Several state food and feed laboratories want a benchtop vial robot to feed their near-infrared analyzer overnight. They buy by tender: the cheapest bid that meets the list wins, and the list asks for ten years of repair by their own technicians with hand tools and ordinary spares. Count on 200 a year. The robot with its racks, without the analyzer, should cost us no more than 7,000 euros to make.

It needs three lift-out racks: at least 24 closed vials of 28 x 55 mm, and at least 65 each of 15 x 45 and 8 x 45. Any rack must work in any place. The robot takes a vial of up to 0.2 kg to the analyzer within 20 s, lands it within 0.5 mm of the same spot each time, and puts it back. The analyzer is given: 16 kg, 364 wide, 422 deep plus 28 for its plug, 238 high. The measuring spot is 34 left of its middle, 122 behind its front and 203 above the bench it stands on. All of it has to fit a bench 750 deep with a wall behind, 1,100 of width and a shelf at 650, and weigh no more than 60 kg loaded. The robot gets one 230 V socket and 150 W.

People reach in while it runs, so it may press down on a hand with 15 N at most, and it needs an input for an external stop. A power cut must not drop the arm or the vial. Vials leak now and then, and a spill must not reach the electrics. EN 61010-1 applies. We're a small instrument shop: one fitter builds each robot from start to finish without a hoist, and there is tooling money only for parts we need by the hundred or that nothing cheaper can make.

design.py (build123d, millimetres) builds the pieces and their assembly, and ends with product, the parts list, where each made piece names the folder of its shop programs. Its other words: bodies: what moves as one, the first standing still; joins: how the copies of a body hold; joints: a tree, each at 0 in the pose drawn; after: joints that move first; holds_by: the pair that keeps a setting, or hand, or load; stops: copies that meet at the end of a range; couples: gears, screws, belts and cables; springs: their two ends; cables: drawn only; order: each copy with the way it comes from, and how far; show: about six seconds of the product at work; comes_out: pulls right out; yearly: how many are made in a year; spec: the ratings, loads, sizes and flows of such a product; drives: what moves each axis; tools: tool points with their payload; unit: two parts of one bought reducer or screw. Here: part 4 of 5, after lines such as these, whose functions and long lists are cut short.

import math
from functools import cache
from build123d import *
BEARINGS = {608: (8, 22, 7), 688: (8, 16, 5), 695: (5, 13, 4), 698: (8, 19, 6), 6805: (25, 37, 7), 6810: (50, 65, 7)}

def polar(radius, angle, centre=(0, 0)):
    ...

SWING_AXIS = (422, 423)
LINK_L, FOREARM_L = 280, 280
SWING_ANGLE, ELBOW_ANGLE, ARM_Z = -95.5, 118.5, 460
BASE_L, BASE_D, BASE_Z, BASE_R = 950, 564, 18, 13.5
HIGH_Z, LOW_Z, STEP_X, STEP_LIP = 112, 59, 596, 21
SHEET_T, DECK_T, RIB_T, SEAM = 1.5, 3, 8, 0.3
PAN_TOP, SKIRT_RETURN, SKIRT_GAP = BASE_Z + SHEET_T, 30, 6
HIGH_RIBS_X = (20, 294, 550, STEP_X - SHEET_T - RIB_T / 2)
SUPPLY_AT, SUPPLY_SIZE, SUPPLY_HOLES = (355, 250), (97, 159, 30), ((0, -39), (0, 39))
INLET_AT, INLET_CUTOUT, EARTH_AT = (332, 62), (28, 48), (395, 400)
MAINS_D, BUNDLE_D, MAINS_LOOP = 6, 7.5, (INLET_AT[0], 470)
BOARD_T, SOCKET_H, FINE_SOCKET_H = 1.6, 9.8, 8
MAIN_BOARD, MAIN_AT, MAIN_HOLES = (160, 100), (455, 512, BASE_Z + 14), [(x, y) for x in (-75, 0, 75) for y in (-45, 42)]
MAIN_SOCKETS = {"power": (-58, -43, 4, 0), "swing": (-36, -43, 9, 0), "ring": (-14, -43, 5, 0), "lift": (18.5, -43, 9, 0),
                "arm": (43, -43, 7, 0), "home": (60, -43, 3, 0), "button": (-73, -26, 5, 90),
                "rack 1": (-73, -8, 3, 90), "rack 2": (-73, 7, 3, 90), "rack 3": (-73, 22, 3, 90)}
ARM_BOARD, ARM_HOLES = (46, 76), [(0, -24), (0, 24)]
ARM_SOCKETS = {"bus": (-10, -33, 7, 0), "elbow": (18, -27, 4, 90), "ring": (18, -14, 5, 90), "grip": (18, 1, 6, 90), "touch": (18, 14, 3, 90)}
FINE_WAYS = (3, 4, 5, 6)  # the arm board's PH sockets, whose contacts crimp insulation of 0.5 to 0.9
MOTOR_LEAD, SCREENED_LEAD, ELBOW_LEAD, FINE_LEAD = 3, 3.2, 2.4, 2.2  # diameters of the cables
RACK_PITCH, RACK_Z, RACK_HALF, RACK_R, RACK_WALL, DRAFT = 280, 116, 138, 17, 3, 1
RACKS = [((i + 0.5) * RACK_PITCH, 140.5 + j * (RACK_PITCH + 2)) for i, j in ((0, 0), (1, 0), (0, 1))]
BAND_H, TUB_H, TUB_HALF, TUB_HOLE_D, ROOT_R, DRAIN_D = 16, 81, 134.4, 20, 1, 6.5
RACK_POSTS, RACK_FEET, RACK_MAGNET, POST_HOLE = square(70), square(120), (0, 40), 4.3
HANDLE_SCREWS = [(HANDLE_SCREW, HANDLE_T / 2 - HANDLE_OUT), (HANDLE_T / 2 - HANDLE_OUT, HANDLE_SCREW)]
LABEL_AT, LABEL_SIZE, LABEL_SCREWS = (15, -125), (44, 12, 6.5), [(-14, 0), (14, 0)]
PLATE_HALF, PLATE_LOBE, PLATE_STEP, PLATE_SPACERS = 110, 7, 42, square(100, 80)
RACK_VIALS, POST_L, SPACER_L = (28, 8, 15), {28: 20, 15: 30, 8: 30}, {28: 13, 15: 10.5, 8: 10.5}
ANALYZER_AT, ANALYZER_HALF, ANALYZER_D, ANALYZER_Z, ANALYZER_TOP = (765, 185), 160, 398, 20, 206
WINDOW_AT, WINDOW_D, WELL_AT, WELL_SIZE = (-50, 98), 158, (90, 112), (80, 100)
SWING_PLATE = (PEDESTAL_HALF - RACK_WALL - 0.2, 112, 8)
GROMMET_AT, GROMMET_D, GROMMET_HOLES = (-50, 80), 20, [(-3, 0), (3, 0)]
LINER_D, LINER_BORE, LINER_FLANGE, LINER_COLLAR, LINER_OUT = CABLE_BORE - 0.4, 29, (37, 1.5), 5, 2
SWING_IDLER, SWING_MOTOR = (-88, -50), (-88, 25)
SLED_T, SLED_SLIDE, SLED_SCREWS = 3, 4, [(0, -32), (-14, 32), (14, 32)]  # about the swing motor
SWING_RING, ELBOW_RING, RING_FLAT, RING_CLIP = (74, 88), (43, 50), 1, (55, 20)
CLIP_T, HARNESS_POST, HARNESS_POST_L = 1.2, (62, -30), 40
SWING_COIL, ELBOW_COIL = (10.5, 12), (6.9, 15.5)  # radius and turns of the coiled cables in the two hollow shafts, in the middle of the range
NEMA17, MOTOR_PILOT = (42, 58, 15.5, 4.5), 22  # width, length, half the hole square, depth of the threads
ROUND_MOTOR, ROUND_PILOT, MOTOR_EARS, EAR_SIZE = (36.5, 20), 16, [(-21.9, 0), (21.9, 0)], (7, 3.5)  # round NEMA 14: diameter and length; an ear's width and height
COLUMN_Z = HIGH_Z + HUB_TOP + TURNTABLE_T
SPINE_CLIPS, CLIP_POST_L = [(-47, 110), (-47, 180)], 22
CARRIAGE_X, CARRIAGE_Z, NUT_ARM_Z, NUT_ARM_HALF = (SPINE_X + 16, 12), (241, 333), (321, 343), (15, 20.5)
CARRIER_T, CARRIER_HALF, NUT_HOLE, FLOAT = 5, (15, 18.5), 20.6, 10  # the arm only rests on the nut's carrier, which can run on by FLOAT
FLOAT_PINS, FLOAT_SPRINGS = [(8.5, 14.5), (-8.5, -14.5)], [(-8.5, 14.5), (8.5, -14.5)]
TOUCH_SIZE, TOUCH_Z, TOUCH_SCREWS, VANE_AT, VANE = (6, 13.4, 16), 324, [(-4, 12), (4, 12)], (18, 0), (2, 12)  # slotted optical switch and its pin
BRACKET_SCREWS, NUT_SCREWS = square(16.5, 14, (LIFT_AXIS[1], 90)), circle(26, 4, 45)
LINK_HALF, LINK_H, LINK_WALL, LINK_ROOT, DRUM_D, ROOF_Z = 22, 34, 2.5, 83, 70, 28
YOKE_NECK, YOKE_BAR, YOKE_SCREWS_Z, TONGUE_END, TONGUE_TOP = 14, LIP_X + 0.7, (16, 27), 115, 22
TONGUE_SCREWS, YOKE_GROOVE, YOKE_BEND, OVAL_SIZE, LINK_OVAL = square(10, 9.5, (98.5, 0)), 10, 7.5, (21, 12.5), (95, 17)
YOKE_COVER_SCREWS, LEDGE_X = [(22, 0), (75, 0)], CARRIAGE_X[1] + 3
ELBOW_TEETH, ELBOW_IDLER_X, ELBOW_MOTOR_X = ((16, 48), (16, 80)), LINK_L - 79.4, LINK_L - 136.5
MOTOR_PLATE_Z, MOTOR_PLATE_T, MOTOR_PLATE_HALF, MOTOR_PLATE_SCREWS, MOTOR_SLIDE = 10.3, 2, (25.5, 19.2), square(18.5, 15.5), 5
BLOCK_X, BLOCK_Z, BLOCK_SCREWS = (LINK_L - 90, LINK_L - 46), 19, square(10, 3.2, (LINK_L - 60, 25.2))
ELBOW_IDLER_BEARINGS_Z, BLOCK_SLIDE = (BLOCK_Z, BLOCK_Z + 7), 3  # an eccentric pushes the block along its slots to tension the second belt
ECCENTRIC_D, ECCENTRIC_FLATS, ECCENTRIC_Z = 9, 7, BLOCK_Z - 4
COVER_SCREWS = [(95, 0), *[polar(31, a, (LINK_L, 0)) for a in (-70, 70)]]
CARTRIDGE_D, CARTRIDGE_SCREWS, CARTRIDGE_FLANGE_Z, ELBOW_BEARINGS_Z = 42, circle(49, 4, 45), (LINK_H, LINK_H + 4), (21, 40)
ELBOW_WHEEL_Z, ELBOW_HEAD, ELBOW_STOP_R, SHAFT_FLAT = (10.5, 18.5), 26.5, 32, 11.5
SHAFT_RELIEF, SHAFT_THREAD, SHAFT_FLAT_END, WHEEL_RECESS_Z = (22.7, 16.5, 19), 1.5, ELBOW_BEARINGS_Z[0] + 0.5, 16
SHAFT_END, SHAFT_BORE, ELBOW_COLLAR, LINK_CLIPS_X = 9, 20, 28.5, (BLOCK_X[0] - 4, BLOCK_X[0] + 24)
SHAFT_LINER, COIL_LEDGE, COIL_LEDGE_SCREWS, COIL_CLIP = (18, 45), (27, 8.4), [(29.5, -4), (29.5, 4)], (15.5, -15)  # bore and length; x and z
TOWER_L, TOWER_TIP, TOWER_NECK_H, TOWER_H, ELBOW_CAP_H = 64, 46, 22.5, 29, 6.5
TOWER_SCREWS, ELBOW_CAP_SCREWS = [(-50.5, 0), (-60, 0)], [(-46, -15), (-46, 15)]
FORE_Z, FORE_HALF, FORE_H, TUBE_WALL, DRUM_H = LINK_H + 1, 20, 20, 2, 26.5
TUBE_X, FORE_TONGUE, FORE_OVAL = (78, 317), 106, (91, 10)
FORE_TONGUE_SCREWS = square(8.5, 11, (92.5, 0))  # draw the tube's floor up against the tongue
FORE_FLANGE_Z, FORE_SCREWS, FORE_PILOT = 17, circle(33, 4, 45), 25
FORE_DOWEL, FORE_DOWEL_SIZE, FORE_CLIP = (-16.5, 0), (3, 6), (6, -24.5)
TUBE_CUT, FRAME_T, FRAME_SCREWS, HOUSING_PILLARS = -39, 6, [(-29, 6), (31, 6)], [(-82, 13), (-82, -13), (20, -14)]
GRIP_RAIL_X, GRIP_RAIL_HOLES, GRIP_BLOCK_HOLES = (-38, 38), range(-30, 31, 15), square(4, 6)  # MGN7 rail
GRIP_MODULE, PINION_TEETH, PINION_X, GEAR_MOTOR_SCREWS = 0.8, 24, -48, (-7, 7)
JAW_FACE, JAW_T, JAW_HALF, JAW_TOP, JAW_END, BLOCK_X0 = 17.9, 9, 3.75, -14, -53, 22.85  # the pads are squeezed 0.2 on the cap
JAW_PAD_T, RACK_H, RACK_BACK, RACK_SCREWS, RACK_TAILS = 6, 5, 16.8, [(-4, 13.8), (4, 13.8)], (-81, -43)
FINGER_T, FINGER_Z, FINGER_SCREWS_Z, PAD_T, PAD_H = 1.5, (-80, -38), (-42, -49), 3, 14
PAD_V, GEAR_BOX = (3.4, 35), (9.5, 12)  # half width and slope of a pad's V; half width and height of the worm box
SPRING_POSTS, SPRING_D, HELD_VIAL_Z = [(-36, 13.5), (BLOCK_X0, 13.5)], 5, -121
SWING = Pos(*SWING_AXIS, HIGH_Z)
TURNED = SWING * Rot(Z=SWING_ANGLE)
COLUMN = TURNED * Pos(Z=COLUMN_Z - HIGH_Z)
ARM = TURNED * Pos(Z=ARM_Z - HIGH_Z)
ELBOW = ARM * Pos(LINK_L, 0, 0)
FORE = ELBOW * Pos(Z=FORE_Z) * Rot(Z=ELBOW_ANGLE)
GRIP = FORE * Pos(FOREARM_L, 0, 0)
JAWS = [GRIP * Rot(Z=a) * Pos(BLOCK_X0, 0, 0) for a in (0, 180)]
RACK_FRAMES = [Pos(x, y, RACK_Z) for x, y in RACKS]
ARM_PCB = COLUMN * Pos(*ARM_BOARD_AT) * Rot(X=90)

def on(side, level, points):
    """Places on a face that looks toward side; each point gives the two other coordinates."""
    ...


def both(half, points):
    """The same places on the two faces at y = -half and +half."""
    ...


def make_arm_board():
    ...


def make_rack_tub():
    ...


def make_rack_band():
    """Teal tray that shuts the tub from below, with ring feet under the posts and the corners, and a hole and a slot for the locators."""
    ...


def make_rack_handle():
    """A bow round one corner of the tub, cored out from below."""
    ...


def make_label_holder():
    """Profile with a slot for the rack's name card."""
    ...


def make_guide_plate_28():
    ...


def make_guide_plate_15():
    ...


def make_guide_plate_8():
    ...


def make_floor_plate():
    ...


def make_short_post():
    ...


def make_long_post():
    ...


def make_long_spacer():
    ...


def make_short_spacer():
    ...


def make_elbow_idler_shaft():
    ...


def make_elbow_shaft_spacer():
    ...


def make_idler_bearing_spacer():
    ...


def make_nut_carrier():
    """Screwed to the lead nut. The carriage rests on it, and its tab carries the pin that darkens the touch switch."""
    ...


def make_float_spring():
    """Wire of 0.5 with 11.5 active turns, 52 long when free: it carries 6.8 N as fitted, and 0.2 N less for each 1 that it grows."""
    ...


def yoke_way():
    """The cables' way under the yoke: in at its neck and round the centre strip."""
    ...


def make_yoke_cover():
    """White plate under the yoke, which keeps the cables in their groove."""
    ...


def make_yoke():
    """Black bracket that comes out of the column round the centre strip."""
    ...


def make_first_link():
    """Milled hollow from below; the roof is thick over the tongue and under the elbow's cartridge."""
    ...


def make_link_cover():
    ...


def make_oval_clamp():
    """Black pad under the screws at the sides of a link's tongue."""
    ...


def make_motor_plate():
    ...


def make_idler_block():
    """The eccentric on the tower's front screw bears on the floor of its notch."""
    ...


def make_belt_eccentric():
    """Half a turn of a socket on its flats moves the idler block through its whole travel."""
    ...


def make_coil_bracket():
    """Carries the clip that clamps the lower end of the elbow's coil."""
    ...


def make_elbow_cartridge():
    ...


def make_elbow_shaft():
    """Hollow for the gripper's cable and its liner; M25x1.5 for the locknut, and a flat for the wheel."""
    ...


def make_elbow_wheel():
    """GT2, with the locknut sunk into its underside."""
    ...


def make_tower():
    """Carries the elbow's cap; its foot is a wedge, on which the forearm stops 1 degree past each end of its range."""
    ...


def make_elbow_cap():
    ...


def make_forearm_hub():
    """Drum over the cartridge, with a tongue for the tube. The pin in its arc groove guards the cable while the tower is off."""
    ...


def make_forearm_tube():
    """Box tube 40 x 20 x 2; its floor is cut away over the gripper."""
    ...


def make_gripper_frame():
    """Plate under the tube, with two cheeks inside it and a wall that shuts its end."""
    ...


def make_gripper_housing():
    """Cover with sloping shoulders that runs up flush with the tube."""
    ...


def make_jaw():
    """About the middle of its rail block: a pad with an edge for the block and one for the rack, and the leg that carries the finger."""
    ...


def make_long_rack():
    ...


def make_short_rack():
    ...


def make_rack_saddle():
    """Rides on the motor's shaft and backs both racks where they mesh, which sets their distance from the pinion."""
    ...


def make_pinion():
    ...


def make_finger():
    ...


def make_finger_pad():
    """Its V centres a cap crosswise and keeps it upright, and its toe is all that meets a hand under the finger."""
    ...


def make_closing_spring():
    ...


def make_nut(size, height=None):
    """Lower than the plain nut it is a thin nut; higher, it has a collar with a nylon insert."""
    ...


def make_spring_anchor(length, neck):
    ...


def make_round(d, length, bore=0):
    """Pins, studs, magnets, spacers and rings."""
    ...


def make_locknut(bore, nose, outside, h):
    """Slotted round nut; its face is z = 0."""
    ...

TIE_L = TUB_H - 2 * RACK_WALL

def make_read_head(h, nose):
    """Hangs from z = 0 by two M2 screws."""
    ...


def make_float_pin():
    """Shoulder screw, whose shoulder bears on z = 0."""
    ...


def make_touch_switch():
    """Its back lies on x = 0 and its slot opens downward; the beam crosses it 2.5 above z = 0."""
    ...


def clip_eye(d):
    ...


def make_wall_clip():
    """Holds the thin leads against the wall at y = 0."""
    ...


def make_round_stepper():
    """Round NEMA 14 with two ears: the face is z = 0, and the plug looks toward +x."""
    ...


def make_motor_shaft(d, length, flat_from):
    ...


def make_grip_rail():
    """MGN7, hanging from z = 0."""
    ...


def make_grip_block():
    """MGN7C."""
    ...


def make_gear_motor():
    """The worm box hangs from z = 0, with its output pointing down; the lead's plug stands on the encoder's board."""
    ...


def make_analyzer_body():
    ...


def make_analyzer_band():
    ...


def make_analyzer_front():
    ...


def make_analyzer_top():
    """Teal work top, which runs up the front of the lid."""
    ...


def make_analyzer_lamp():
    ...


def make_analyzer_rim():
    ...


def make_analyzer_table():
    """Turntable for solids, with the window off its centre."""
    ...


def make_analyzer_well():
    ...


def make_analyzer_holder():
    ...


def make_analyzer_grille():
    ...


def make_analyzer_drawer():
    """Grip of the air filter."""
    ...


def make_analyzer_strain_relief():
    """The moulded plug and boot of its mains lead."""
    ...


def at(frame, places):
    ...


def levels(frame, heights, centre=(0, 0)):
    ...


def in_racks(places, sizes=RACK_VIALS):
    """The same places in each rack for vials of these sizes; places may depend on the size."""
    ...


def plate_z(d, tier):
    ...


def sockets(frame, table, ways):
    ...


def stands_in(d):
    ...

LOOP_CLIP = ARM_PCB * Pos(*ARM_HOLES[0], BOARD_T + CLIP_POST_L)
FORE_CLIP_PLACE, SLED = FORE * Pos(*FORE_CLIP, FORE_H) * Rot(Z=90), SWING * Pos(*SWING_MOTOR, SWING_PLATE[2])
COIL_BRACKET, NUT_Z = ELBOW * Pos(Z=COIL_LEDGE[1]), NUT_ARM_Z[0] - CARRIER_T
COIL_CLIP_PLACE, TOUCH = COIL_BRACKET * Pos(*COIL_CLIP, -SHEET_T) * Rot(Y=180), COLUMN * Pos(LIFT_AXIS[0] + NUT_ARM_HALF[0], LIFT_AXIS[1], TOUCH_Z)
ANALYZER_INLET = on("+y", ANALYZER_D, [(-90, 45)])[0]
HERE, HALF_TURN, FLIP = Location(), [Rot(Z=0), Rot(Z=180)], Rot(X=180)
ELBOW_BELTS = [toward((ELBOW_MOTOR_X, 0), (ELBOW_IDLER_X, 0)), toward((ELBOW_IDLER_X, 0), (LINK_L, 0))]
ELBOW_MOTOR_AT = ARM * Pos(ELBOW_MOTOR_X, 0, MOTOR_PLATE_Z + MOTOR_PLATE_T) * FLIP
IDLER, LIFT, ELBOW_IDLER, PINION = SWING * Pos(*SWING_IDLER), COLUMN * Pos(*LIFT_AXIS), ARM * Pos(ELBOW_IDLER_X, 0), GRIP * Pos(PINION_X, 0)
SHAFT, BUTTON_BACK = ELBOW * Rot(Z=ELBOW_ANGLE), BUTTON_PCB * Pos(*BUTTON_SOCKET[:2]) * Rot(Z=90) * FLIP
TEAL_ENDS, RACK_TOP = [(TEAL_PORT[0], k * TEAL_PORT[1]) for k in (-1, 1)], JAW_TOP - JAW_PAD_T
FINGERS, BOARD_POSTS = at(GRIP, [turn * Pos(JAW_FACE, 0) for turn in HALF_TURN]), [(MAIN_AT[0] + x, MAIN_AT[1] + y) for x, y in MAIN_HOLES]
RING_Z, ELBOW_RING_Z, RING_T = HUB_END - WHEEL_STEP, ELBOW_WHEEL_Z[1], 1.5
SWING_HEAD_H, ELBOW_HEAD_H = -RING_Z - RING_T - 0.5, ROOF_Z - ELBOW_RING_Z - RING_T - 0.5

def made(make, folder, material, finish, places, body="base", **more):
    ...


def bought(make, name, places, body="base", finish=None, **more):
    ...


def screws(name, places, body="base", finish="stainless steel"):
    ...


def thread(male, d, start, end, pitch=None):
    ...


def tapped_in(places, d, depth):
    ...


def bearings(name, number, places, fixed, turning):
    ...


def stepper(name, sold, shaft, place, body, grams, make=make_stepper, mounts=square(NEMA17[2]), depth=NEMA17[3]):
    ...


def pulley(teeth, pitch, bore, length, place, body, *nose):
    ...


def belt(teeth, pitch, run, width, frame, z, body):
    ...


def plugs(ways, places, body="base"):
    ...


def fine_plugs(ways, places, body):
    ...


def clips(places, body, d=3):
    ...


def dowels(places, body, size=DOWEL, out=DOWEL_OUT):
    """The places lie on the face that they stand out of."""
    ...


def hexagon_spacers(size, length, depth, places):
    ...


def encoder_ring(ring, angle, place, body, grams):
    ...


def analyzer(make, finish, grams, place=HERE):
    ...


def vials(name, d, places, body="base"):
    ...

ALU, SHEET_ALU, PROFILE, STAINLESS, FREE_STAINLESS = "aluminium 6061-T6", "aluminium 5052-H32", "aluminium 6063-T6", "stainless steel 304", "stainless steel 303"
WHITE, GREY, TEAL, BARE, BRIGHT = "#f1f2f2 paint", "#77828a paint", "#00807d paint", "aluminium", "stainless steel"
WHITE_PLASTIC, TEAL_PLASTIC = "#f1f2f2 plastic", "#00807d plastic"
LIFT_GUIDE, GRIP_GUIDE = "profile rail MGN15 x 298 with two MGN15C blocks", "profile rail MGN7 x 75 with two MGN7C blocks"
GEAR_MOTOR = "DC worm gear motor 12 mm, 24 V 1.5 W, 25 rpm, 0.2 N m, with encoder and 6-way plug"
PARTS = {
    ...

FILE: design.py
    "Nut carrier": made(make_nut_carrier, "nut_carrier", STAINLESS, BRIGHT, levels(LIFT, NUT_ARM_Z[:1]), "nut"),
    "Lead nut screw": screws("ISO7380 M3x8", at(LIFT, on("-z", NUT_Z - 5, NUT_SCREWS)), "nut"),
    "Float pin": bought(make_float_pin, "shoulder screw 4 x 16, M3 x 4", at(LIFT, on("+z", NUT_ARM_Z[0], FLOAT_PINS)), "nut", BRIGHT, material="steel", threads=[thread(True, 3, (0, 0, 0), (0, 0, -4))]),
    "Float spring": made(make_float_spring, "float_spring", "spring steel", "steel", at(LIFT, on("+z", NUT_ARM_Z[0], FLOAT_SPRINGS)), "arm"),
    "Touch pin": dowels(at(LIFT, on("+z", NUT_ARM_Z[0], [VANE_AT])), "nut", VANE, VANE[1] - CARRIER_T),
    "Touch switch": bought(make_touch_switch, "slotted optical switch 13.4 x 16 x 6, 5 V, NPN, on while dark", [TOUCH], "arm", "black plastic", grams=3),
    "Touch switch screw": screws("ISO7380 M2.5x10", at(TOUCH, on("+x", TOUCH_SIZE[0], TOUCH_SCREWS)), "arm"),
    "Board spacer": bought(lambda: make_round(6, 5, 3.2), "nylon spacer 3.2 x 6 x 5", at(ARM_PCB, on("-z", 0, ARM_HOLES)), "arm", "white plastic", material="PA6"),
    "Arm board": made(make_arm_board, "arm_board", "FR4", "green", [ARM_PCB], "arm"),
    **{f"Arm plug {n}": (fine_plugs if n in FINE_WAYS else plugs)(n, sockets(ARM_PCB, ARM_SOCKETS, n), "arm") for n in (*FINE_WAYS, 7)},
    "Arm board screw": screws("ISO4762 M3x12", at(ARM_PCB, on("+z", BOARD_T, ARM_HOLES[1:])), "arm"),
    "Clip post": bought(lambda: make_round(6, CLIP_POST_L, 3.2), f"aluminium spacer 3.2 x 6 x {CLIP_POST_L}", [LOOP_CLIP * Pos(Z=-CLIP_POST_L)], "arm", BARE, material="aluminium"),
    "Loop cable clip": clips([LOOP_CLIP], "arm"),
    "Loop clip screw": screws("ISO7380 M3x35", [LOOP_CLIP * Pos(Z=CLIP_T)], "arm"),
    "Yoke": made(make_yoke, "yoke", ALU, "black paint", [ARM], "arm"),
    "Yoke screw": screws("ISO4762 M5x45", at(ARM, on("+x", 45, [(0, z) for z in YOKE_SCREWS_Z])), "arm", "blackened steel"),  # class 12.9
    "Yoke cover": made(make_yoke_cover, "yoke_cover", SHEET_ALU, WHITE, [ARM], "arm"),
    "Yoke cover screw": screws("ISO7380 M2.5x6", at(ARM, on("-z", 0, YOKE_COVER_SCREWS)), "arm"),
    "First link": made(make_first_link, "first_link", ALU, WHITE, [ARM], "arm"),
    "Tongue screw": screws("ISO4762 M4x20", at(ARM, on("-z", SHEET_T + 7.5, TONGUE_SCREWS)), "arm"),
    "Link clamp": made(make_oval_clamp, "oval_clamp", ALU, "black paint", at(ARM, both(LINK_HALF, [LINK_OVAL])), "arm"),
    "Link clamp screw": screws("ISO7380 M4x12", at(ARM, both(LINK_HALF + 1.5, [LINK_OVAL])), "arm", "blackened steel"),
    "Link cover": made(make_link_cover, "link_cover", SHEET_ALU, WHITE, [ARM], "arm"),
    "Link cover screw": screws("ISO7380 M2.5x6", at(ARM, on("-z", 0, COVER_SCREWS)), "arm"),
    "Link cable clip": bought(make_wall_clip, "self-adhesive cable clip 6.5 x 2.2", [ARM * Pos(x, LINK_WALL - LINK_HALF, SHEET_T + 0.3) for x in LINK_CLIPS_X], "arm", "white plastic", material="PA6"),
    "Motor plate": made(make_motor_plate, "motor_plate", STAINLESS, BRIGHT, [ARM * Pos(ELBOW_MOTOR_X, 0, MOTOR_PLATE_Z)], "arm"),
    **stepper("Elbow motor", "round flat stepper motor NEMA 14, 36.5 x 20, 0.9 degree, 24 V 0.65 A, 0.12 N m", (10, 2), ELBOW_MOTOR_AT, "arm", 90, make_round_stepper, MOTOR_EARS, EAR_SIZE[1]),
    "Elbow motor screw": screws("ISO7380 M3x5", at(ARM * Pos(ELBOW_MOTOR_X, 0), on("-z", MOTOR_PLATE_Z, MOTOR_EARS)), "arm"),
    "Motor plate screw": screws("ISO7380 M3x8", at(ARM * Pos(ELBOW_MOTOR_X, 0), on("-z", MOTOR_PLATE_Z, MOTOR_PLATE_SCREWS)), "arm"),
    "Elbow motor pulley": pulley(ELBOW_TEETH[0][0], 2, 5, 7.8, ELBOW_MOTOR_AT * Pos(Z=2.4) * Rot(Z=90), "elbow motor"),
    "Idler block": made(make_idler_block, "idler_block", ALU, BARE, [ARM], "arm"),
    "Idler block screw": screws("ISO7380 M2.5x8", at(ARM, both(LINK_HALF, BLOCK_SCREWS)), "arm", "blackened steel"),
    **bearings("Elbow idler bearing", 695, levels(ELBOW_IDLER, ELBOW_IDLER_BEARINGS_Z), "arm", "elbow idler"),
    "Idler bearing spacer": made(make_idler_bearing_spacer, "idler_bearing_spacer", ALU, BARE, levels(ELBOW_IDLER, [BLOCK_Z + BEARINGS[695][2]]), "arm"),
    "Elbow idler shaft": made(make_elbow_idler_shaft, "elbow_idler_shaft", FREE_STAINLESS, BRIGHT, [ELBOW_IDLER], "elbow idler"),
    "Elbow idler pinion": pulley(ELBOW_TEETH[1][0], 2, 5, 8, ELBOW_IDLER * Pos(Z=ELBOW_WHEEL_Z[0]), "elbow idler", 0.5, 7),
    "Elbow idler pulley": pulley(ELBOW_TEETH[0][1], 2, 5, 7.5, ELBOW_IDLER * Pos(Z=2.2), "elbow idler", 0.8, 8),
    "Elbow motor belt": belt(ELBOW_TEETH[0], 2, ELBOW_BELTS[0], 6, ARM, 3, "arm"),
    "Elbow belt": belt(ELBOW_TEETH[1], 2, ELBOW_BELTS[1], 6, ARM, ELBOW_WHEEL_Z[0] + 1, "arm"),
    "Elbow cartridge": made(make_elbow_cartridge, "elbow_cartridge", ALU, BARE, [ELBOW], "arm"),
    "Cartridge screw": screws("ISO7380 M3x10", at(ELBOW, on("+z", CARTRIDGE_FLANGE_Z[1], CARTRIDGE_SCREWS)), "arm"),
    **bearings("Elbow bearing", 6805, levels(ELBOW, ELBOW_BEARINGS_Z), "arm", "forearm"),
    "Elbow read head": bought(lambda: make_read_head(ELBOW_HEAD_H, 5), "magnetic encoder read head with index, 5 V, 7.5 high", [ELBOW * Pos(-ELBOW_HEAD, 0, ROOF_Z) * Rot(Z=180)], "arm", "black plastic", grams=4),
    "Elbow head screw": screws("ISO4762 M2x8", at(ELBOW, on("-z", ROOF_Z - 4, [(-ELBOW_HEAD - 3, y) for y in (-6.5, 6.5)])), "arm"),
    "Stop pin": bought(lambda: make_round(3, 8), "ISO2338 3x8", [ELBOW * Pos(ELBOW_STOP_R, 0, LINK_H - 4.5)], "arm"),
    "Tower": made(make_tower, "tower", ALU, WHITE, levels(ELBOW, [LINK_H]), "arm"),
    "Tower screw": screws("ISO4762 M3x20", at(ELBOW, on("-z", BLOCK_Z, TOWER_SCREWS[1:])), "arm"),
    "Belt eccentric": made(make_belt_eccentric, "belt_eccentric", FREE_STAINLESS, BRIGHT, [ELBOW * Pos(TOWER_SCREWS[0][0], -BLOCK_SLIDE / 2, ECCENTRIC_Z)], "arm"),
    "Eccentric screw": screws("ISO4762 M3x25", at(ELBOW, on("-z", ECCENTRIC_Z, TOWER_SCREWS[:1])), "arm"),
    "Coil bracket": made(make_coil_bracket, "coil_bracket", STAINLESS, BRIGHT, [COIL_BRACKET], "arm"),
    "Coil bracket screw": screws("ISO4762 M2x6", at(COIL_BRACKET, on("-z", -SHEET_T, COIL_LEDGE_SCREWS)), "arm"),
    "Coil cable clip": clips([COIL_CLIP_PLACE], "arm", FINE_LEAD),
    "Coil clip screw": screws("ISO7380 M3x4", [COIL_CLIP_PLACE * Pos(Z=CLIP_T)], "arm"),
    "Elbow cap": made(make_elbow_cap, "elbow_cap", "PA12", WHITE, levels(ELBOW, [LINK_H + TOWER_H]), "arm"),
    "Elbow cap screw": screws("TAPPING 2.2x6.5", at(ELBOW, on("-z", LINK_H + TOWER_NECK_H + 5, ELBOW_CAP_SCREWS)), "arm"),

    "Elbow shaft": made(make_elbow_shaft, "elbow_shaft", FREE_STAINLESS, BRIGHT, [SHAFT], "forearm", threads=[thread(True, BEARINGS[6805][0], (0, 0, SHAFT_END), (0, 0, SHAFT_RELIEF[1]), SHAFT_THREAD)]),
    "Elbow liner": bought(lambda: make_round(SHAFT_BORE + 0.04, SHAFT_LINER[1], SHAFT_LINER[0]), "polymer sleeve bush 18 x 20 x 45", levels(SHAFT, [SHAFT_END]), "forearm", "grey plastic", material="PA6"),
    "Elbow shaft spacer": made(make_elbow_shaft_spacer, "elbow_shaft_spacer", ALU, BARE, levels(SHAFT, [ELBOW_BEARINGS_Z[0] + BEARINGS[6805][2]]), "forearm"),
    "Elbow wheel": made(make_elbow_wheel, "elbow_wheel", ALU, BARE, [SHAFT], "forearm"),
    "Elbow locknut": bought(lambda: make_locknut(25, 32, 38, 7), "bearing locknut KM5, DIN 981 M25x1.5", levels(SHAFT, [WHEEL_RECESS_Z]), "forearm", "blackened steel", material="steel", threads=[thread(False, 25, (0, 0, 0), (0, 0, -7), SHAFT_THREAD)]),
    "Elbow encoder ring": encoder_ring(ELBOW_RING, 180, SHAFT * Pos(Z=ELBOW_RING_Z), "forearm", 3),
    "Forearm dowel": dowels(at(FORE, on("+z", FORE_FLANGE_Z, [FORE_DOWEL])), "forearm", FORE_DOWEL_SIZE, 2.5),
    "Forearm hub": made(make_forearm_hub, "forearm_hub", ALU, WHITE, [FORE], "forearm"),
    "Forearm hub screw": screws("ISO7380 M3x6", at(FORE, on("+z", FORE_H, FORE_SCREWS)), "forearm"),
    "Forearm cable clip": clips([FORE_CLIP_PLACE], "forearm", FINE_LEAD),
    "Forearm clip screw": screws("ISO7380 M3x6", [FORE_CLIP_PLACE * Pos(Z=CLIP_T)], "forearm"),
    "Forearm tube": made(make_forearm_tube, "forearm_tube", PROFILE, WHITE, [FORE], "forearm"),
    "Forearm tube screw": screws("ISO10642 M3x8", at(FORE, on("-z", 0, FORE_TONGUE_SCREWS)), "forearm"),
    "Forearm clamp": made(make_oval_clamp, "oval_clamp", ALU, "black paint", at(FORE, both(FORE_HALF, [FORE_OVAL])), "forearm"),
    "Forearm clamp screw": screws("ISO7380 M4x12", at(FORE, both(FORE_HALF + 1.5, [FORE_OVAL])), "forearm", "blackened steel"),
    "Gripper frame": made(make_gripper_frame, "gripper_frame", ALU, WHITE, [GRIP], "forearm"),
    "Gripper frame screw": screws("ISO7380 M3x8", at(GRIP, both(FORE_HALF, FRAME_SCREWS)), "forearm"),
    "Grip rail": bought(make_grip_rail, GRIP_GUIDE, levels(GRIP, [-FRAME_T]), "forearm", "steel", material="steel"),
    "Grip rail screw": screws("ISO4762 M2x8", at(GRIP, on("-z", -FRAME_T - 2.5, [(x, 0) for x in GRIP_RAIL_HOLES])), "forearm"),
    "Grip motor": bought(make_gear_motor, GEAR_MOTOR, levels(PINION, [-FRAME_T]), "forearm", "steel", grams=22, threads=tapped_in(on("+z", 0, [(0, y) for y in GEAR_MOTOR_SCREWS]), 2, 5)),
    "Grip motor screw": screws("ISO4762 M2x8", at(PINION, on("+z", -2.5, [(0, y) for y in GEAR_MOTOR_SCREWS])), "forearm"),
    "Grip motor shaft": bought(lambda: make_motor_shaft(3, 12, 5), GEAR_MOTOR, [PINION * Pos(Z=-FRAME_T - GEAR_BOX[1]) * FLIP], "pinion", "steel", material="steel"),
    "Rack saddle": made(make_rack_saddle, "rack_saddle", FREE_STAINLESS, BRIGHT, [PINION], "forearm"),
    "Pinion": made(make_pinion, "pinion", "brass C360", "brass", levels(PINION, [RACK_TOP - RACK_H]), "pinion"),
    "Pinion set screw": screws("ISO4026 M3x4", at(PINION, on("+x", 5, [(0, RACK_TOP - RACK_H - 3)])), "pinion"),
    "Spring post": bought(lambda: make_spring_anchor(10, 7.2), "grooved pin with neck, DIN 1469 2x10", at(GRIP, on("-z", 4.4 - FRAME_T, SPRING_POSTS[:1])), "forearm", "steel", material="steel"),
    "Closing spring": made(make_closing_spring, "closing_spring", "spring steel", "steel", at(GRIP, on("+x", SPRING_POSTS[0][0] + 1, [(SPRING_POSTS[0][1], -FRAME_T - 2.8)])), "forearm"),
    "Gripper housing": made(make_gripper_housing, "gripper_housing", "PA12", WHITE, [GRIP], "forearm"),
    "Gripper housing screw": screws("ISO4762 M3x8", at(GRIP, on("-z", -FRAME_T - 3, HOUSING_PILLARS)), "forearm"),
    "Grip block": bought(make_grip_block, GRIP_GUIDE, [jaw * Pos(Z=-FRAME_T) for jaw in JAWS], "jaws", "steel", grams=10, threads=tapped_in(on("-z", -8, GRIP_BLOCK_HOLES), 2, 2.5)),
    "Jaw": made(make_jaw, "jaw", ALU, BARE, JAWS, "jaws"),
    "Jaw screw": screws("ISO4762 M2x8", [jaw * place for jaw in JAWS for place in on("-z", RACK_TOP, GRIP_BLOCK_HOLES)], "jaws"),
    "Long rack": made(make_long_rack, "long_rack", "brass C360", "brass", [JAWS[0] * Pos(Z=RACK_TOP - RACK_H)], "outer jaw"),
    "Short rack": made(make_short_rack, "short_rack", "brass C360", "brass", [JAWS[1] * Pos(Z=RACK_TOP - RACK_H)], "inner jaw"),
    "Rack screw": screws("ISO4762 M2.5x10", [jaw * place for jaw in JAWS for place in on("-z", RACK_TOP - RACK_H, RACK_SCREWS)], "jaws"),
    "Spring pin": bought(lambda: make_spring_anchor(12, 10.2), "grooved pin with neck, DIN 1469 2x12", at(GRIP, on("+z", JAW_TOP - 5, SPRING_POSTS[1:])), "outer jaw", "steel", material="steel"),
    "Finger": made(make_finger, "finger", "stainless spring steel 301", BRIGHT, FINGERS, "jaws"),
    "Finger screw": screws("ISO7380 M2.5x6", [finger * place for finger in FINGERS for place in on("-x", -FINGER_T, [(0, z) for z in FINGER_SCREWS_Z])], "jaws"),
    "Finger pad": made(make_finger_pad, "finger_pad", "TPU", "light grey rubber", [finger * on("-x", -FINGER_T, [(0, FINGER_Z[0] + PAD_H / 2)])[0] for finger in FINGERS], "jaws"),
    **vials("Held vial", 28, levels(GRIP, [HELD_VIAL_Z]), "vial"),

    "Rack tub": made(make_rack_tub, "rack_tub", "PP", WHITE_PLASTIC, RACK_FRAMES),
    "Rack band": made(make_rack_band, "rack_band", "PP", TEAL_PLASTIC, RACK_FRAMES),
    "Rack magnet": bought(lambda: make_round(10, 3, 3.2), "neodymium ring magnet 10 x 3.2 x 3", in_racks(on("+z", RACK_WALL, [RACK_MAGNET])), finish="nickel", grams=1.6),
    "Magnet screw": screws("ISO7380 M3x12", in_racks(on("-z", 0, [RACK_MAGNET]))),
    "Magnet nut": bought(lambda: make_nut(3, 4), "ISO10511 M3", in_racks(on("+z", RACK_WALL + 3, [RACK_MAGNET]))),
    "Rack handle": made(make_rack_handle, "rack_handle", "PP-GF30", TEAL_PLASTIC, in_racks([Pos(Z=TUB_H) * turn for turn in HALF_TURN])),
    "Handle screw": screws("TAPPING 2.9x13", in_racks([turn * place for turn in HALF_TURN for place in on("-z", TUB_H - RACK_WALL, HANDLE_SCREWS)])),
    "Label holder": made(make_label_holder, "label_holder", PROFILE, "#8d939c paint", in_racks([Pos(*LABEL_AT, TUB_H)])),
    "Label screw": screws("ISO7380 M3x6", in_racks(at(Pos(*LABEL_AT), on("-z", TUB_H - RACK_WALL, LABEL_SCREWS)))),
    "Rack tie": hexagon_spacers(4, TIE_L, 10, in_racks(on("+z", RACK_WALL, RACK_POSTS))),
    "Band screw": screws("ISO7380 M4x10", in_racks(on("-z", 0, RACK_POSTS))),
    "Short post": made(make_short_post, "short_post", FREE_STAINLESS, BRIGHT, in_racks(on("+z", TUB_H, RACK_POSTS), [28])),
    "Long post": made(make_long_post, "long_post", FREE_STAINLESS, BRIGHT, in_racks(on("+z", TUB_H, RACK_POSTS), [8, 15])),
    "Floor plate": made(make_floor_plate, "floor_plate", STAINLESS, BRIGHT, in_racks(lambda d: [Pos(Z=plate_z(d, 0))])),
    "Plate stud": bought(lambda: make_round(4, 10), "STUD M4x10", in_racks(lambda d: on("-z", plate_z(d, 0) + SHEET_T, RACK_POSTS))),
    "Long spacer": made(make_long_spacer, "long_spacer", FREE_STAINLESS, BRIGHT, in_racks(lambda d: [p for k in (0, 1) for p in on("+z", plate_z(d, k) + SHEET_T, PLATE_SPACERS)], [28])),
    "Short spacer": made(make_short_spacer, "short_spacer", FREE_STAINLESS, BRIGHT, in_racks(lambda d: [p for k in (0, 1) for p in on("+z", plate_z(d, k) + SHEET_T, PLATE_SPACERS)], [8, 15])),
    **{f"Guide plate {d}": made(make, f"guide_plate_{d}", STAINLESS, BRIGHT, in_racks([Pos(Z=plate_z(d, k)) for k in (1, 2)], [d]))
       for d, make in ((28, make_guide_plate_28), (8, make_guide_plate_8), (15, make_guide_plate_15))},
    "Long stack screw": screws("ISO7380 M3x35", in_racks(lambda d: on("+z", plate_z(d, 2) + SHEET_T, PLATE_SPACERS), [28])),
    "Short stack screw": screws("ISO7380 M3x30", in_racks(lambda d: on("+z", plate_z(d, 2) + SHEET_T, PLATE_SPACERS), [8, 15])),
    "Stack nut": bought(lambda: make_nut(3), "ISO4032 M3", in_racks(lambda d: on("-z", plate_z(d, 0), PLATE_SPACERS))),
    **{name: part for d in RACK_VIALS for name, part in vials(f"Vial {d}", d, stands_in(d)).items()},

    "Analyzer body": analyzer(make_analyzer_body, "#a6b0b5 paint", 14000),
    "Analyzer band": analyzer(make_analyzer_band, WHITE_PLASTIC, 700),
    "Analyzer front": analyzer(make_analyzer_front, TEAL, 100),
    "Analyzer top": analyzer(make_analyzer_top, "#1f9a96 paint", 250),
    "Analyzer lamp": analyzer(make_analyzer_lamp, "#c4d63a plastic", 0.5),
    "Analyzer rim": analyzer(make_analyzer_rim, "#222a2c plastic", 120, Pos(*WINDOW_AT, ANALYZER_TOP)),
    "Analyzer table": analyzer(make_analyzer_table, "#7f8b8e paint", 250, Pos(*WINDOW_AT, ANALYZER_TOP)),
    "Analyzer well": analyzer(make_analyzer_well, WHITE_PLASTIC, 60, Pos(Z=ANALYZER_TOP)),
    "Analyzer holder": analyzer(make_analyzer_holder, "black plastic", 30, Pos(*WELL_AT, ANALYZER_TOP)),
    "Analyzer grille": analyzer(make_analyzer_grille, "#3b4245 paint", 400),
    "Analyzer drawer": analyzer(make_analyzer_drawer, "#dfe3e5 plastic", 40),
    "Analyzer strain relief": analyzer(make_analyzer_strain_relief, "black plastic", 20, ANALYZER_INLET),
}


def placed(name):
    piece = PARTS[name]["make"]()
    return [place * piece for place in PARTS[name]["places"]]


if __name__ == "__main__":
    assembly = Compound(children=[
        *placed("Floor pan"),  # Floor pan
        *placed("High rib"),  # High rib
        *placed("Low rib"),  # Low rib
        *placed("Pillar"),  # Pillar
        *placed("Pan screw"),  # Pan screw
        *placed("Foot"),  # Foot
        *placed("Foot nut"),  # Foot nut
        *placed("Earth stud"),  # Earth stud
        *placed("Earth lock washer"),  # Earth lock washer
        *placed("Earth lug"),  # Earth lug
        *placed("Earth nut"),  # Earth nut
        *placed("Clip stud"),  # Clip stud
        *placed("Mains cable clip"),  # Mains cable clip
        *placed("Signal cable clip"),  # Signal cable clip
        *placed("Clip nut"),  # Clip nut
        *placed("Power supply"),  # Power supply
        *placed("Supply screw"),  # Supply screw
        *placed("Board standoff"),  # Board standoff
        *placed("Main board"),  # Main board
        *placed("Main plug 3"),  # Main plug 3
        *placed("Main plug 4"),  # Main plug 4
        *placed("Main plug 5"),  # Main plug 5
        *placed("Main plug 7"),  # Main plug 7
        *placed("Main plug 9"),  # Main plug 9
        *placed("Main stop plug"),  # Main stop plug
        *placed("Main board screw"),  # Main board screw
        *placed("Socket panel"),  # Socket panel
        *placed("Panel screw"),  # Panel screw
        *placed("Mains inlet"),  # Mains inlet
        *placed("Skirt"),  # Skirt
        *placed("Weld bush"),  # Weld bush
        *placed("Button strip"),  # Button strip
        *placed("Light guide"),  # Light guide
        *placed("Button board"),  # Button board
        *placed("Button plug"),  # Button plug
        *placed("Button board screw"),  # Button board screw
        *placed("Skirt front screw"),  # Skirt front screw
        *placed("Skirt side screw"),  # Skirt side screw
        *placed("Skirt rear screw"),  # Skirt rear screw
        *placed("Low deck"),  # Low deck
        *placed("Pillar stud"),  # Pillar stud
        *placed("Low deck screw"),  # Low deck screw
        *placed("Step cover"),  # Step cover
        *placed("Step screw"),  # Step screw
        *placed("High deck"),  # High deck
        *placed("High deck screw"),  # High deck screw
        *placed("Rack sensor"),  # Rack sensor
        *placed("Sensor nut"),  # Sensor nut
        *placed("Locator"),  # Locator
        *placed("Foot locator"),  # Foot locator
        *placed("Locator screw"),  # Locator screw
        *placed("Swing plate"),  # Swing plate
        *placed("Swing plate screw"),  # Swing plate screw
        *placed("Deck gasket"),  # Deck gasket
        *placed("Deck tie screw"),  # Deck tie screw
        *placed("Swing grommet"),  # Swing grommet
        *placed("Swing housing"),  # Swing housing
        *placed("Swing housing screw"),  # Swing housing screw
        *placed("Swing bearing inner ring"),  # Swing bearing inner ring
        *placed("Swing bearing outer ring"),  # Swing bearing outer ring
        *placed("Idler housing"),  # Idler housing
        *placed("Idler housing washer"),  # Idler housing washer
        *placed("Idler housing screw"),  # Idler housing screw
        *placed("Swing idler bearing inner ring"),  # Swing idler bearing inner ring
        *placed("Swing idler bearing outer ring"),  # Swing idler bearing outer ring
        *placed("Swing idler shaft"),  # Swing idler shaft
        *placed("Swing idler pulley"),  # Swing idler pulley
        *placed("Swing idler pinion"),  # Swing idler pinion
        *placed("Swing motor"),  # Swing motor
        *placed("Swing motor shaft"),  # Swing motor shaft
        *placed("Motor sled"),  # Motor sled
        *placed("Motor sled screw"),  # Motor sled screw
        *placed("Swing motor screw"),  # Swing motor screw
        *placed("Swing motor pulley"),  # Swing motor pulley
        *placed("Swing motor belt"),  # Swing motor belt
        *placed("Swing belt"),  # Swing belt
        *placed("Swing read head"),  # Swing read head
        *placed("Swing head screw"),  # Swing head screw
        *placed("Swing buffer"),  # Swing buffer
        *placed("Ring cable clip"),  # Ring cable clip
        *placed("Ring clip screw"),  # Ring clip screw
        *placed("Harness post"),  # Harness post
        *placed("Harness clip"),  # Harness clip
        *placed("Harness clip screw"),  # Harness clip screw
        *placed("Pedestal cover"),  # Pedestal cover
        *placed("Pedestal screw"),  # Pedestal screw
        *placed("Swing hub"),  # Swing hub
        *placed("Swing hub spacer"),  # Swing hub spacer
        *placed("Hub dowel"),  # Hub dowel
        *placed("Swing nut ring"),  # Swing nut ring
        *placed("Swing locknut"),  # Swing locknut

        *placed("Swing wheel"),  # Swing wheel
        *placed("Swing wheel screw"),  # Swing wheel screw
        *placed("Swing stop screw"),  # Swing stop screw
        *placed("Swing encoder ring"),  # Swing encoder ring
        *placed("Turntable"),  # Turntable
        *placed("Turntable seal"),  # Turntable seal
        *placed("Drip ring"),  # Drip ring
        *placed("Swing liner"),  # Swing liner
        *placed("Hub screw"),  # Hub screw
        *placed("Spine"),  # Spine
        *placed("Turntable clip"),  # Turntable clip
        *placed("Turntable clip screw"),  # Turntable clip screw
        *placed("Spine dowel"),  # Spine dowel
        *placed("Spine screw"),  # Spine screw
        *placed("Lift rail"),  # Lift rail
        *placed("Lift rail screw"),  # Lift rail screw
        *placed("Lift buffer"),  # Lift buffer
        *placed("Spine cable clip"),  # Spine cable clip
        *placed("Spine clip screw"),  # Spine clip screw
        *placed("Home sensor"),  # Home sensor
        *placed("Home sensor nut"),  # Home sensor nut
        *placed("Lift bracket"),  # Lift bracket
        *placed("Lift bracket screw"),  # Lift bracket screw
        *placed("Lift motor"),  # Lift motor
        *placed("Lift motor shaft"),  # Lift motor shaft
        *placed("Lift motor screw"),  # Lift motor screw
        *placed("Screw bearing inner ring"),  # Screw bearing inner ring
        *placed("Screw bearing outer ring"),  # Screw bearing outer ring
        *placed("Bearing retainer"),  # Bearing retainer
        *placed("Retainer screw"),  # Retainer screw
        *placed("Top bearing inner ring"),  # Top bearing inner ring
        *placed("Top bearing outer ring"),  # Top bearing outer ring
        *placed("Lead screw"),  # Lead screw
        *placed("Screw locknut"),  # Screw locknut
        *placed("Coupling"),  # Coupling
        *placed("Coupling screw"),  # Coupling screw
        *placed("Teal strip"),  # Teal strip
        *placed("Lower nose"),  # Lower nose
        *placed("Upper nose"),  # Upper nose
        *placed("Teal strip screw"),  # Teal strip screw
        *placed("Lower nose screw"),  # Lower nose screw
        *placed("Top plate"),  # Top plate
        *placed("Top plate screw"),  # Top plate screw
        *placed("Front top screw"),  # Front top screw
        *placed("Column shell"),  # Column shell
        *placed("Shell screw"),  # Shell screw
        *placed("Centre strip"),  # Centre strip
        *placed("Centre strip screw"),  # Centre strip screw
        *placed("Column cap"),  # Column cap
        *placed("Column cap screw"),  # Column cap screw
        *placed("Lift block"),  # Lift block
        *placed("Carriage"),  # Carriage
        *placed("Carriage screw"),  # Carriage screw
        *placed("Home flag"),  # Home flag
        *placed("Home flag screw"),  # Home flag screw
        *placed("Lead nut"),  # Lead nut
        *placed("Nut carrier"),  # Nut carrier
        *placed("Lead nut screw"),  # Lead nut screw
        *placed("Float pin"),  # Float pin
        *placed("Float spring"),  # Float spring
        *placed("Touch pin"),  # Touch pin
        *placed("Touch switch"),  # Touch switch
        *placed("Touch switch screw"),  # Touch switch screw
        *placed("Board spacer"),  # Board spacer
        *placed("Arm board"),  # Arm board
        *placed("Arm plug 3"),  # Arm plug 3
        *placed("Arm plug 4"),  # Arm plug 4
        *placed("Arm plug 5"),  # Arm plug 5
        *placed("Arm plug 6"),  # Arm plug 6
        *placed("Arm plug 7"),  # Arm plug 7
        *placed("Arm board screw"),  # Arm board screw
        *placed("Clip post"),  # Clip post
        *placed("Loop cable clip"),  # Loop cable clip
        *placed("Loop clip screw"),  # Loop clip screw
        *placed("Yoke"),  # Yoke
        *placed("Yoke screw"),  # Yoke screw
        *placed("Yoke cover"),  # Yoke cover
        *placed("Yoke cover screw"),  # Yoke cover screw
        *placed("First link"),  # First link
        *placed("Tongue screw"),  # Tongue screw
        *placed("Link clamp"),  # Link clamp
        *placed("Link clamp screw"),  # Link clamp screw
        *placed("Link cover"),  # Link cover
        *placed("Link cover screw"),  # Link cover screw
        *placed("Link cable clip"),  # Link cable clip
        *placed("Motor plate"),  # Motor plate
        *placed("Elbow motor"),  # Elbow motor
        *placed("Elbow motor shaft"),  # Elbow motor shaft
        *placed("Elbow motor screw"),  # Elbow motor screw
        *placed("Motor plate screw"),  # Motor plate screw
        *placed("Elbow motor pulley"),  # Elbow motor pulley
        *placed("Idler block"),  # Idler block
        *placed("Idler block screw"),  # Idler block screw
        *placed("Elbow idler bearing inner ring"),  # Elbow idler bearing inner ring
        *placed("Elbow idler bearing outer ring"),  # Elbow idler bearing outer ring
        *placed("Idler bearing spacer"),  # Idler bearing spacer
        *placed("Elbow idler shaft"),  # Elbow idler shaft
        *placed("Elbow idler pinion"),  # Elbow idler pinion
        *placed("Elbow idler pulley"),  # Elbow idler pulley
        *placed("Elbow motor belt"),  # Elbow motor belt
        *placed("Elbow belt"),  # Elbow belt
        *placed("Elbow cartridge"),  # Elbow cartridge
        *placed("Cartridge screw"),  # Cartridge screw
        *placed("Elbow bearing inner ring"),  # Elbow bearing inner ring
        *placed("Elbow bearing outer ring"),  # Elbow bearing outer ring
        *placed("Elbow read head"),  # Elbow read head
        *placed("Elbow head screw"),  # Elbow head screw
        *placed("Stop pin"),  # Stop pin
        *placed("Tower"),  # Tower
        *placed("Tower screw"),  # Tower screw
        *placed("Belt eccentric"),  # Belt eccentric
        *placed("Eccentric screw"),  # Eccentric screw
        *placed("Coil bracket"),  # Coil bracket
        *placed("Coil bracket screw"),  # Coil bracket screw
        *placed("Coil cable clip"),  # Coil cable clip
        *placed("Coil clip screw"),  # Coil clip screw
        *placed("Elbow cap"),  # Elbow cap
        *placed("Elbow cap screw"),  # Elbow cap screw
        *placed("Elbow shaft"),  # Elbow shaft
        *placed("Elbow liner"),  # Elbow liner
        *placed("Elbow shaft spacer"),  # Elbow shaft spacer
        *placed("Elbow wheel"),  # Elbow wheel
        *placed("Elbow locknut"),  # Elbow locknut
        *placed("Elbow encoder ring"),  # Elbow encoder ring
        *placed("Forearm dowel"),  # Forearm dowel
        *placed("Forearm hub"),  # Forearm hub
        *placed("Forearm hub screw"),  # Forearm hub screw
        *placed("Forearm cable clip"),  # Forearm cable clip
        *placed("Forearm clip screw"),  # Forearm clip screw
        *placed("Forearm tube"),  # Forearm tube
        *placed("Forearm tube screw"),  # Forearm tube screw
        *placed("Forearm clamp"),  # Forearm clamp
        *placed("Forearm clamp screw"),  # Forearm clamp screw
        *placed("Gripper frame"),  # Gripper frame
        *placed("Gripper frame screw"),  # Gripper frame screw
        *placed("Grip rail"),  # Grip rail
        *placed("Grip rail screw"),  # Grip rail screw
        *placed("Grip motor"),  # Grip motor
        *placed("Grip motor screw"),  # Grip motor screw
        *placed("Grip motor shaft"),  # Grip motor shaft
        *placed("Rack saddle"),  # Rack saddle
        *placed("Pinion"),  # Pinion
        *placed("Pinion set screw"),  # Pinion set screw
        *placed("Spring post"),  # Spring post
        *placed("Closing spring"),  # Closing spring
        *placed("Gripper housing"),  # Gripper housing
        *placed("Gripper housing screw"),  # Gripper housing screw
        *placed("Grip block"),  # Grip block
        *placed("Jaw"),  # Jaw
        *placed("Jaw screw"),  # Jaw screw
        *placed("Long rack"),  # Long rack
        *placed("Short rack"),  # Short rack
        *placed("Rack screw"),  # Rack screw
        *placed("Spring pin"),  # Spring pin
        *placed("Finger"),  # Finger
        *placed("Finger screw"),  # Finger screw
        *placed("Finger pad"),  # Finger pad
        *placed("Held vial"),  # Held vial
        *placed("Held vial cap"),  # Held vial cap
        *placed("Rack tub"),  # Rack tub
        *placed("Rack band"),  # Rack band
        *placed("Rack magnet"),  # Rack magnet
        *placed("Magnet screw"),  # Magnet screw
        *placed("Magnet nut"),  # Magnet nut
        *placed("Rack handle"),  # Rack handle
        *placed("Handle screw"),  # Handle screw
        *placed("Label holder"),  # Label holder
        *placed("Label screw"),  # Label screw
        *placed("Rack tie"),  # Rack tie
        *placed("Band screw"),  # Band screw
        *placed("Short post"),  # Short post
        *placed("Long post"),  # Long post
        *placed("Floor plate"),  # Floor plate
        *placed("Plate stud"),  # Plate stud
        *placed("Long spacer"),  # Long spacer
        *placed("Short spacer"),  # Short spacer
        *placed("Guide plate 28"),  # Guide plate 28
        *placed("Guide plate 8"),  # Guide plate 8
        *placed("Guide plate 15"),  # Guide plate 15
        *placed("Long stack screw"),  # Long stack screw
        *placed("Short stack screw"),  # Short stack screw
        *placed("Stack nut"),  # Stack nut
        *placed("Vial 28"),  # Vial 28
        *placed("Vial 28 cap"),  # Vial 28 cap
        *placed("Vial 8"),  # Vial 8
        *placed("Vial 8 cap"),  # Vial 8 cap
        *placed("Vial 15"),  # Vial 15
        *placed("Vial 15 cap"),  # Vial 15 cap
        *placed("Analyzer body"),  # Analyzer body
        *placed("Analyzer band"),  # Analyzer band
        *placed("Analyzer front"),  # Analyzer front
        *placed("Analyzer top"),  # Analyzer top
        *placed("Analyzer lamp"),  # Analyzer lamp
        *placed("Analyzer rim"),  # Analyzer rim
        *placed("Analyzer table"),  # Analyzer table
        *placed("Analyzer well"),  # Analyzer well
        *placed("Analyzer holder"),  # Analyzer holder
        *placed("Analyzer grille"),  # Analyzer grille
        *placed("Analyzer drawer"),  # Analyzer drawer
        *placed("Analyzer strain relief"),  # Analyzer strain relief
    ])

UP, DOWN = [0, 0, 1], [0, 0, -1]


def every(*names):
    """The copies of these pieces; a name that ends in a number is one copy."""
    return [copy for name in names for copy in ([f"{name}-{k + 1}" for k in range(len(PARTS[name]["places"]))] if name in PARTS else [name])]


def share(name, k, parts=len(RACKS)):
    """The k-th of so many equal shares of a piece's copies."""
    copies = every(name)
    return copies[k * len(copies) // parts:(k + 1) * len(copies) // parts]


def place_of(copy):
    name, _, number = copy.rpartition("-")
    return PARTS[name]["places"][int(number) - 1]


def point(frame, *xyz):
    return [round(v, 3) for v in (frame * Pos(*xyz)).position]


def way(frame, *xyz):
    return [round(v, 6) for v in (frame * Pos(*xyz)).position - frame.position]


def put(names, side=UP, travel=60, **more):
    return [{"put": every(*([names] if isinstance(names, str) else names)), "from": side, "travel": travel, **more}]


def along_axis(*names, sense=1, travel=50):
    """Screws, nuts and pins come along their own axes, one step for each direction."""
    steps = {}
    for copy in every(*names):
        steps.setdefault((copy.rpartition("-")[0], *(round(v, 5) + 0 for v in way(place_of(copy), 0, 0, sense))), []).append(copy)
    return [{"put": copies, "from": list(key[1:]), "travel": travel} for key, copies in steps.items()]


def rings(name, k, side):
    return put([f"{name} inner ring-{k}", f"{name} outer ring-{k}"], side, 120)


def group(name, *steps):
    return [{"group": name, "steps": [step for some in steps for step in some]}]


def looped(name):
    return [{"put": every(name), "in_place": "threaded"}]


def joined(many, one, how):
    ones = every(one) if isinstance(one, str) else one
    copies = every(many) if isinstance(many, str) else many
    return [[copy, ones[k * len(ones) // len(copies)], how] for k, copy in enumerate(copies)]


def body_of(copy):
    body = PARTS[copy.rpartition("-")[0]]["body"]
    return body if body != "jaws" else "outer jaw" if copy in share(copy.rpartition("-")[0], 0, 2) else "inner jaw"


def hinge(name, on_body, frame, **more):
    return {"name": name, "type": "hinge", "on": on_body, "moves": more.pop("moves", name), "at": point(frame, 0, 0, 0), "axis": UP, **more}


def rack_steps(k):
    d = RACK_VIALS[k]
    long = d == 28
    mine = lambda name: every(name) if long else share(name, k - 1, 2)
    spacers, posts = mine("Long spacer" if long else "Short spacer"), mine("Short post" if long else "Long post")
    return (group(f"plates {k + 1}", put(share("Floor plate", k)), put(share("Plate stud", k)), put(posts, DOWN), put(spacers[:4]), put(f"Guide plate {d}-1"),
                  put(spacers[4:]), put(f"Guide plate {d}-2"), put(mine("Long stack screw" if long else "Short stack screw")), put(share("Stack nut", k), DOWN))
            + group(f"band {k + 1}", put(share("Rack band", k)), put(share("Rack magnet", k)), put(share("Magnet screw", k), DOWN), put(share("Magnet nut", k)))
            + group(f"rack {k + 1}", put(share("Rack tub", k)), put(share("Rack handle", k)), put(share("Handle screw", k), DOWN, 100), put(share("Label holder", k)),
                    put(share("Label screw", k), DOWN, 100), put(f"@plates {k + 1}"), put(share("Rack tie", k), DOWN, 100), put(f"@band {k + 1}", DOWN), put(share("Band screw", k), DOWN))
            + group(f"vials {k + 1}", put(f"Vial {d}"), put(f"Vial {d} cap"))
            + put(f"@rack {k + 1}", UP, 100) + put(f"@vials {k + 1}"))


def cable(d, cores, *runs, finish="dark grey rubber"):
    """Runs are (body, frame, stations); a station is x, y, z and the direction there."""
    return {"d": d, "cores": cores, "finish": finish, "through": [[body, point(frame, *s[:3]), way(frame, *s[3:])] for body, frame, stations in runs for s in stations]}


def from_main(name, *stations, aside=0):
    """Aside: the cable's place along a plug that takes two."""
    x, y = MAIN_SOCKETS[name][:2]
    return "base", HERE, [(MAIN_AT[0] + x + aside, MAIN_AT[1] + y, MAIN_AT[2] + BOARD_T + SOCKET_H, 0, 0, 1), *stations]


def through_clip(copy, sense, d=3, lies=(0, 0)):
    """Lies: the cable's place in the clip's eye."""
    x, z = clip_eye(d)
    return body_of(copy), place_of(copy), [(x + lies[0], sense * y, z + lies[1], 0, sense, 0) for y in (-4, 4)]


def coil(radius, turns, z0, z1, start=0, hand=-1):
    """Stations on a helix about z, eight to a turn."""
    count, rise = round(8 * turns), (z1 - z0) / (2 * math.pi * radius * turns)
    return [(*polar(radius, a), z0 + (z1 - z0) * k / count, *polar(1, a + hand * 90), rise) for k in range(count + 1) for a in [start + hand * 360 * turns * k / count]]


def up_the_hub(name, aside, tier, lies, *stations):
    """From a socket of the main board to the clip under the swing plate, as a coil through the liner, and through the clip on the turntable."""
    (u, v), low, high = lies, -HARNESS_POST_L - clip_eye(BUNDLE_D)[1], LINER_COLLAR + 7.5
    turns = coil(*SWING_COIL, low + tier, COLUMN_Z - HIGH_Z + high + tier)
    return (from_main(name, aside=aside), ("base", SWING, stations), through_clip("Harness clip-1", -1, BUNDLE_D, (-u, -v)), ("base", SWING, [(25, -14 - u, low + tier - 2, -1, 0.2, 0)]),
            ("base", TURNED, turns[:len(turns) // 2]), ("column", TURNED, turns[len(turns) // 2:]),
            ("column", COLUMN, [(11.4 + u, -13, 9.6 + 0.6 * (tier + v), 0.1, -1, -0.45 - tier / 25)]), through_clip("Turntable clip-1", -1, BUNDLE_D, lies))


def up_the_elbow():
    """From the clip on the coil bracket to the one in the forearm's drum, wound up by the elbow's bend."""
    radius, slack = ELBOW_COIL
    wound = slack + ELBOW_ANGLE / 360
    turns = coil(radius * slack / wound, wound, 5, FORE_Z + FORE_H + 2.5, hand=1)
    return (through_clip("Coil cable clip-1", 1, FINE_LEAD), ("arm", ELBOW, turns[:len(turns) // 2]), ("forearm", ELBOW, turns[len(turns) // 2:]),
            through_clip("Forearm cable clip-1", -1, FINE_LEAD))


def to_swing_motor(k):
    """From the main board through one hole of the grommet."""
    side, (x, y) = GROMMET_HOLES[k][0], SWING_MOTOR
    return (from_main("swing", (396 + 1.5 * side, 489 + side, 68, -1, 1, 0.6), aside=2 * side), ("base", GROMMET, [(side, 0, -22, 0, 0, 1), (side, 0, 6, 0, 0, 1)]),
            ("base", SWING, [(-72, 74 - side, 39, -1, -0.5, 0.2), (x + side, y + 26, SWING_PLATE[2] + SLED_T + NEMA17[1] / 2, 0, -1, 0)]))


def past_the_supply(name, z, lies):
    """From a socket of the main board along the right of the power supply, away from the mains."""
    x, y = MAIN_AT[0] + MAIN_SOCKETS[name][0], MAIN_AT[1] + MAIN_SOCKETS[name][1]
    return (from_main(name, (x, y - 11, z, 0, -1, 0), (x, 466, z, 0, -1, 0), (400 + lies[0], 428, z - 24, 1, -1, -0.5)),
            *[through_clip(copy, -1, BUNDLE_D, lies) for copy in every("Signal cable clip")])


def from_inlet(dx, radius):
    """With a loop on the floor pan, so that the socket panel can be taken off."""
    return ("base", HERE, [(INLET_AT[0] + dx, BASE_D - 43.5, INLET_AT[1] - 8, 0, -1, 0)]), ("base", Pos(*MAINS_LOOP), coil(radius, 1, PAN_TOP + 14, PAN_TOP + 3.5))


def through_yoke(name, z, *loop):
    """From a socket of the arm board, round a loop and through the yoke's groove into the first link."""
    (x0, y0), (_, y1), (x2, _), (_, y2), (x4, _), (x5, y5), (x6, _) = yoke_way()
    r = YOKE_BEND
    return (("arm", arm_socket(name), [(0, 0, FINE_SOCKET_H, 0, 0, 1)]),
            ("arm", ARM, [*loop, (x0, y0 - 6, z, 0, 1, 0), (x0, y1 - r, z, 0, 1, 0), (x0 + r, y1, z, 1, 0, 0), (x2 - r, y1, z, 1, 0, 0), (x2, (y1 + y2) / 2, z, 0, -1, 0),
                          (x2 + r, y2, z, 1, 0, 0), (x4 - 1, y2, z, 1, 0, 0), (x5 + 1, y5, z, 1, 0, 0), (x6, y5, z, 1, 0, 0), (x6 + 13, -SIDE, z, 1, 0, 0)]))


def arm_socket(name):
    return place_of(f"Arm plug {ARM_SOCKETS[name][2]}-1")


AHEAD, ACROSS, OUTWARD, ASIDE = way(COLUMN, 1, 0, 0), way(COLUMN, 0, 1, 0), way(GRIP, 1, 0, 0), way(GRIP, 0, 1, 0)
BACK, RIB_X, SUPPLY_END, SIDE = [-v for v in AHEAD], HIGH_RIBS_X[1], SUPPLY_AT[1] + SUPPLY_SIZE[1] / 2, LINK_HALF - LINK_WALL - 1.6
SWING_HOME, GRIP_POSE = -90 - SWING_ANGLE, 2 * (JAW_FACE - FINGER_T - PAD_T)


def pose(x, y):
    reach = math.dist((x, y), SWING_AXIS)
    bend = 2 * math.degrees(math.acos(reach / (LINK_L + FOREARM_L)))
    azimuth = (math.degrees(math.atan2(y - SWING_AXIS[1], x - SWING_AXIS[0])) + 270) % 360 - 270
    return {"swing": round(azimuth - bend / 2 - SWING_ANGLE, 2), "elbow": round(bend - ELBOW_ANGLE, 2)}


VIAL_Z = ARM_Z + FORE_Z + HELD_VIAL_Z
ON_WINDOW = LOW_Z + ANALYZER_TOP - 3 + 0.2 - VIAL_Z

product = {
    "name": "Benchtop vial robot with SCARA arm, gripper, three racks and NIR analyzer",
    "yearly": 200,
    "pieces": {name: part["piece"] for name, part in PARTS.items()},
    "bodies": {body: [copy for copy in every(*PARTS) if body_of(copy) == body] for body in (
        "base", "column", "nut", "arm", "forearm", "outer jaw", "inner jaw", "pinion", "vial", "swing idler", "swing motor", "lift screw", "elbow idler", "elbow motor")},
    "joins": [
        *joined("Earth stud", "Floor pan", "press"), *joined("Clip stud", "Floor pan", "press"), *joined("Board standoff", "Floor pan", "press"), *joined("Mains inlet", "Socket panel", "snap"),
        *joined("Pillar stud", "Floor pan", "press"), *joined("Weld bush", "Skirt", "weld"),  # capacitor-discharge stud welds, which leave the outside unmarked
        *joined("Button strip", "Skirt", "glue"), *joined("Light guide", "Button strip", "glue"),
        *[join for name in PARTS if " plug" in name for join in joined(name, name.split()[0] + " board", "solder")],
        # The flats carry the pulleys' torque; a retaining compound for parts that come off again keeps them from sliding.
        *[join for name in PARTS if name.endswith((" pulley", " pinion")) for join in joined(name, name.rpartition(" ")[0] + " shaft", "glue")],
        *joined("Swing encoder ring", "Swing wheel", "glue"), *joined("Elbow encoder ring", "Elbow wheel", "glue"),
        *joined("Swing bearing outer ring", "Swing housing", "press"), *joined("Swing idler bearing outer ring", "Idler housing", "press"),
        *joined("Screw bearing outer ring", "Lift bracket", "press"),
        *joined("Top bearing inner ring", "Lead screw", "press"),
        *joined("Elbow bearing outer ring", "Elbow cartridge", "press"), *joined("Elbow idler bearing outer ring", "Idler block", "press"),
        *joined("Swing idler bearing inner ring-2", "Swing idler shaft", "press"),
        *joined("Elbow idler bearing inner ring-2", "Elbow idler shaft", "press"),
        *joined("Stop pin", "First link", "press"), *joined("Spring pin", "Jaw-1", "press"), *joined("Spring post", "Gripper frame", "press"), *joined("Finger pad", "Finger", "glue"),
        *joined("Hub dowel", "Swing hub", "press"), *joined("Spine dowel", "Spine", "press"), *joined("Forearm dowel", "Elbow shaft", "press"),
        *joined("Link cable clip", "First link", "glue"), *joined("Touch pin", "Nut carrier", "press"), *joined("Elbow liner", "Elbow shaft", "press"),
        *joined("Swing liner", "Turntable", "glue"), *joined("Deck gasket", "Swing plate", "glue"), *joined("Swing grommet", "Swing plate", "press"),
        *joined("Drip ring", "Turntable seal", "press"),
        *joined("Plate stud", "Floor plate", "press"), *joined("Rack band", "High deck", "rests"),
        *[join for k, d in enumerate(RACK_VIALS) for join in joined(f"Vial {d}", f"Floor plate-{k + 1}", "rests")],
        *joined("Analyzer body", "Low deck", "rests"),
    ],
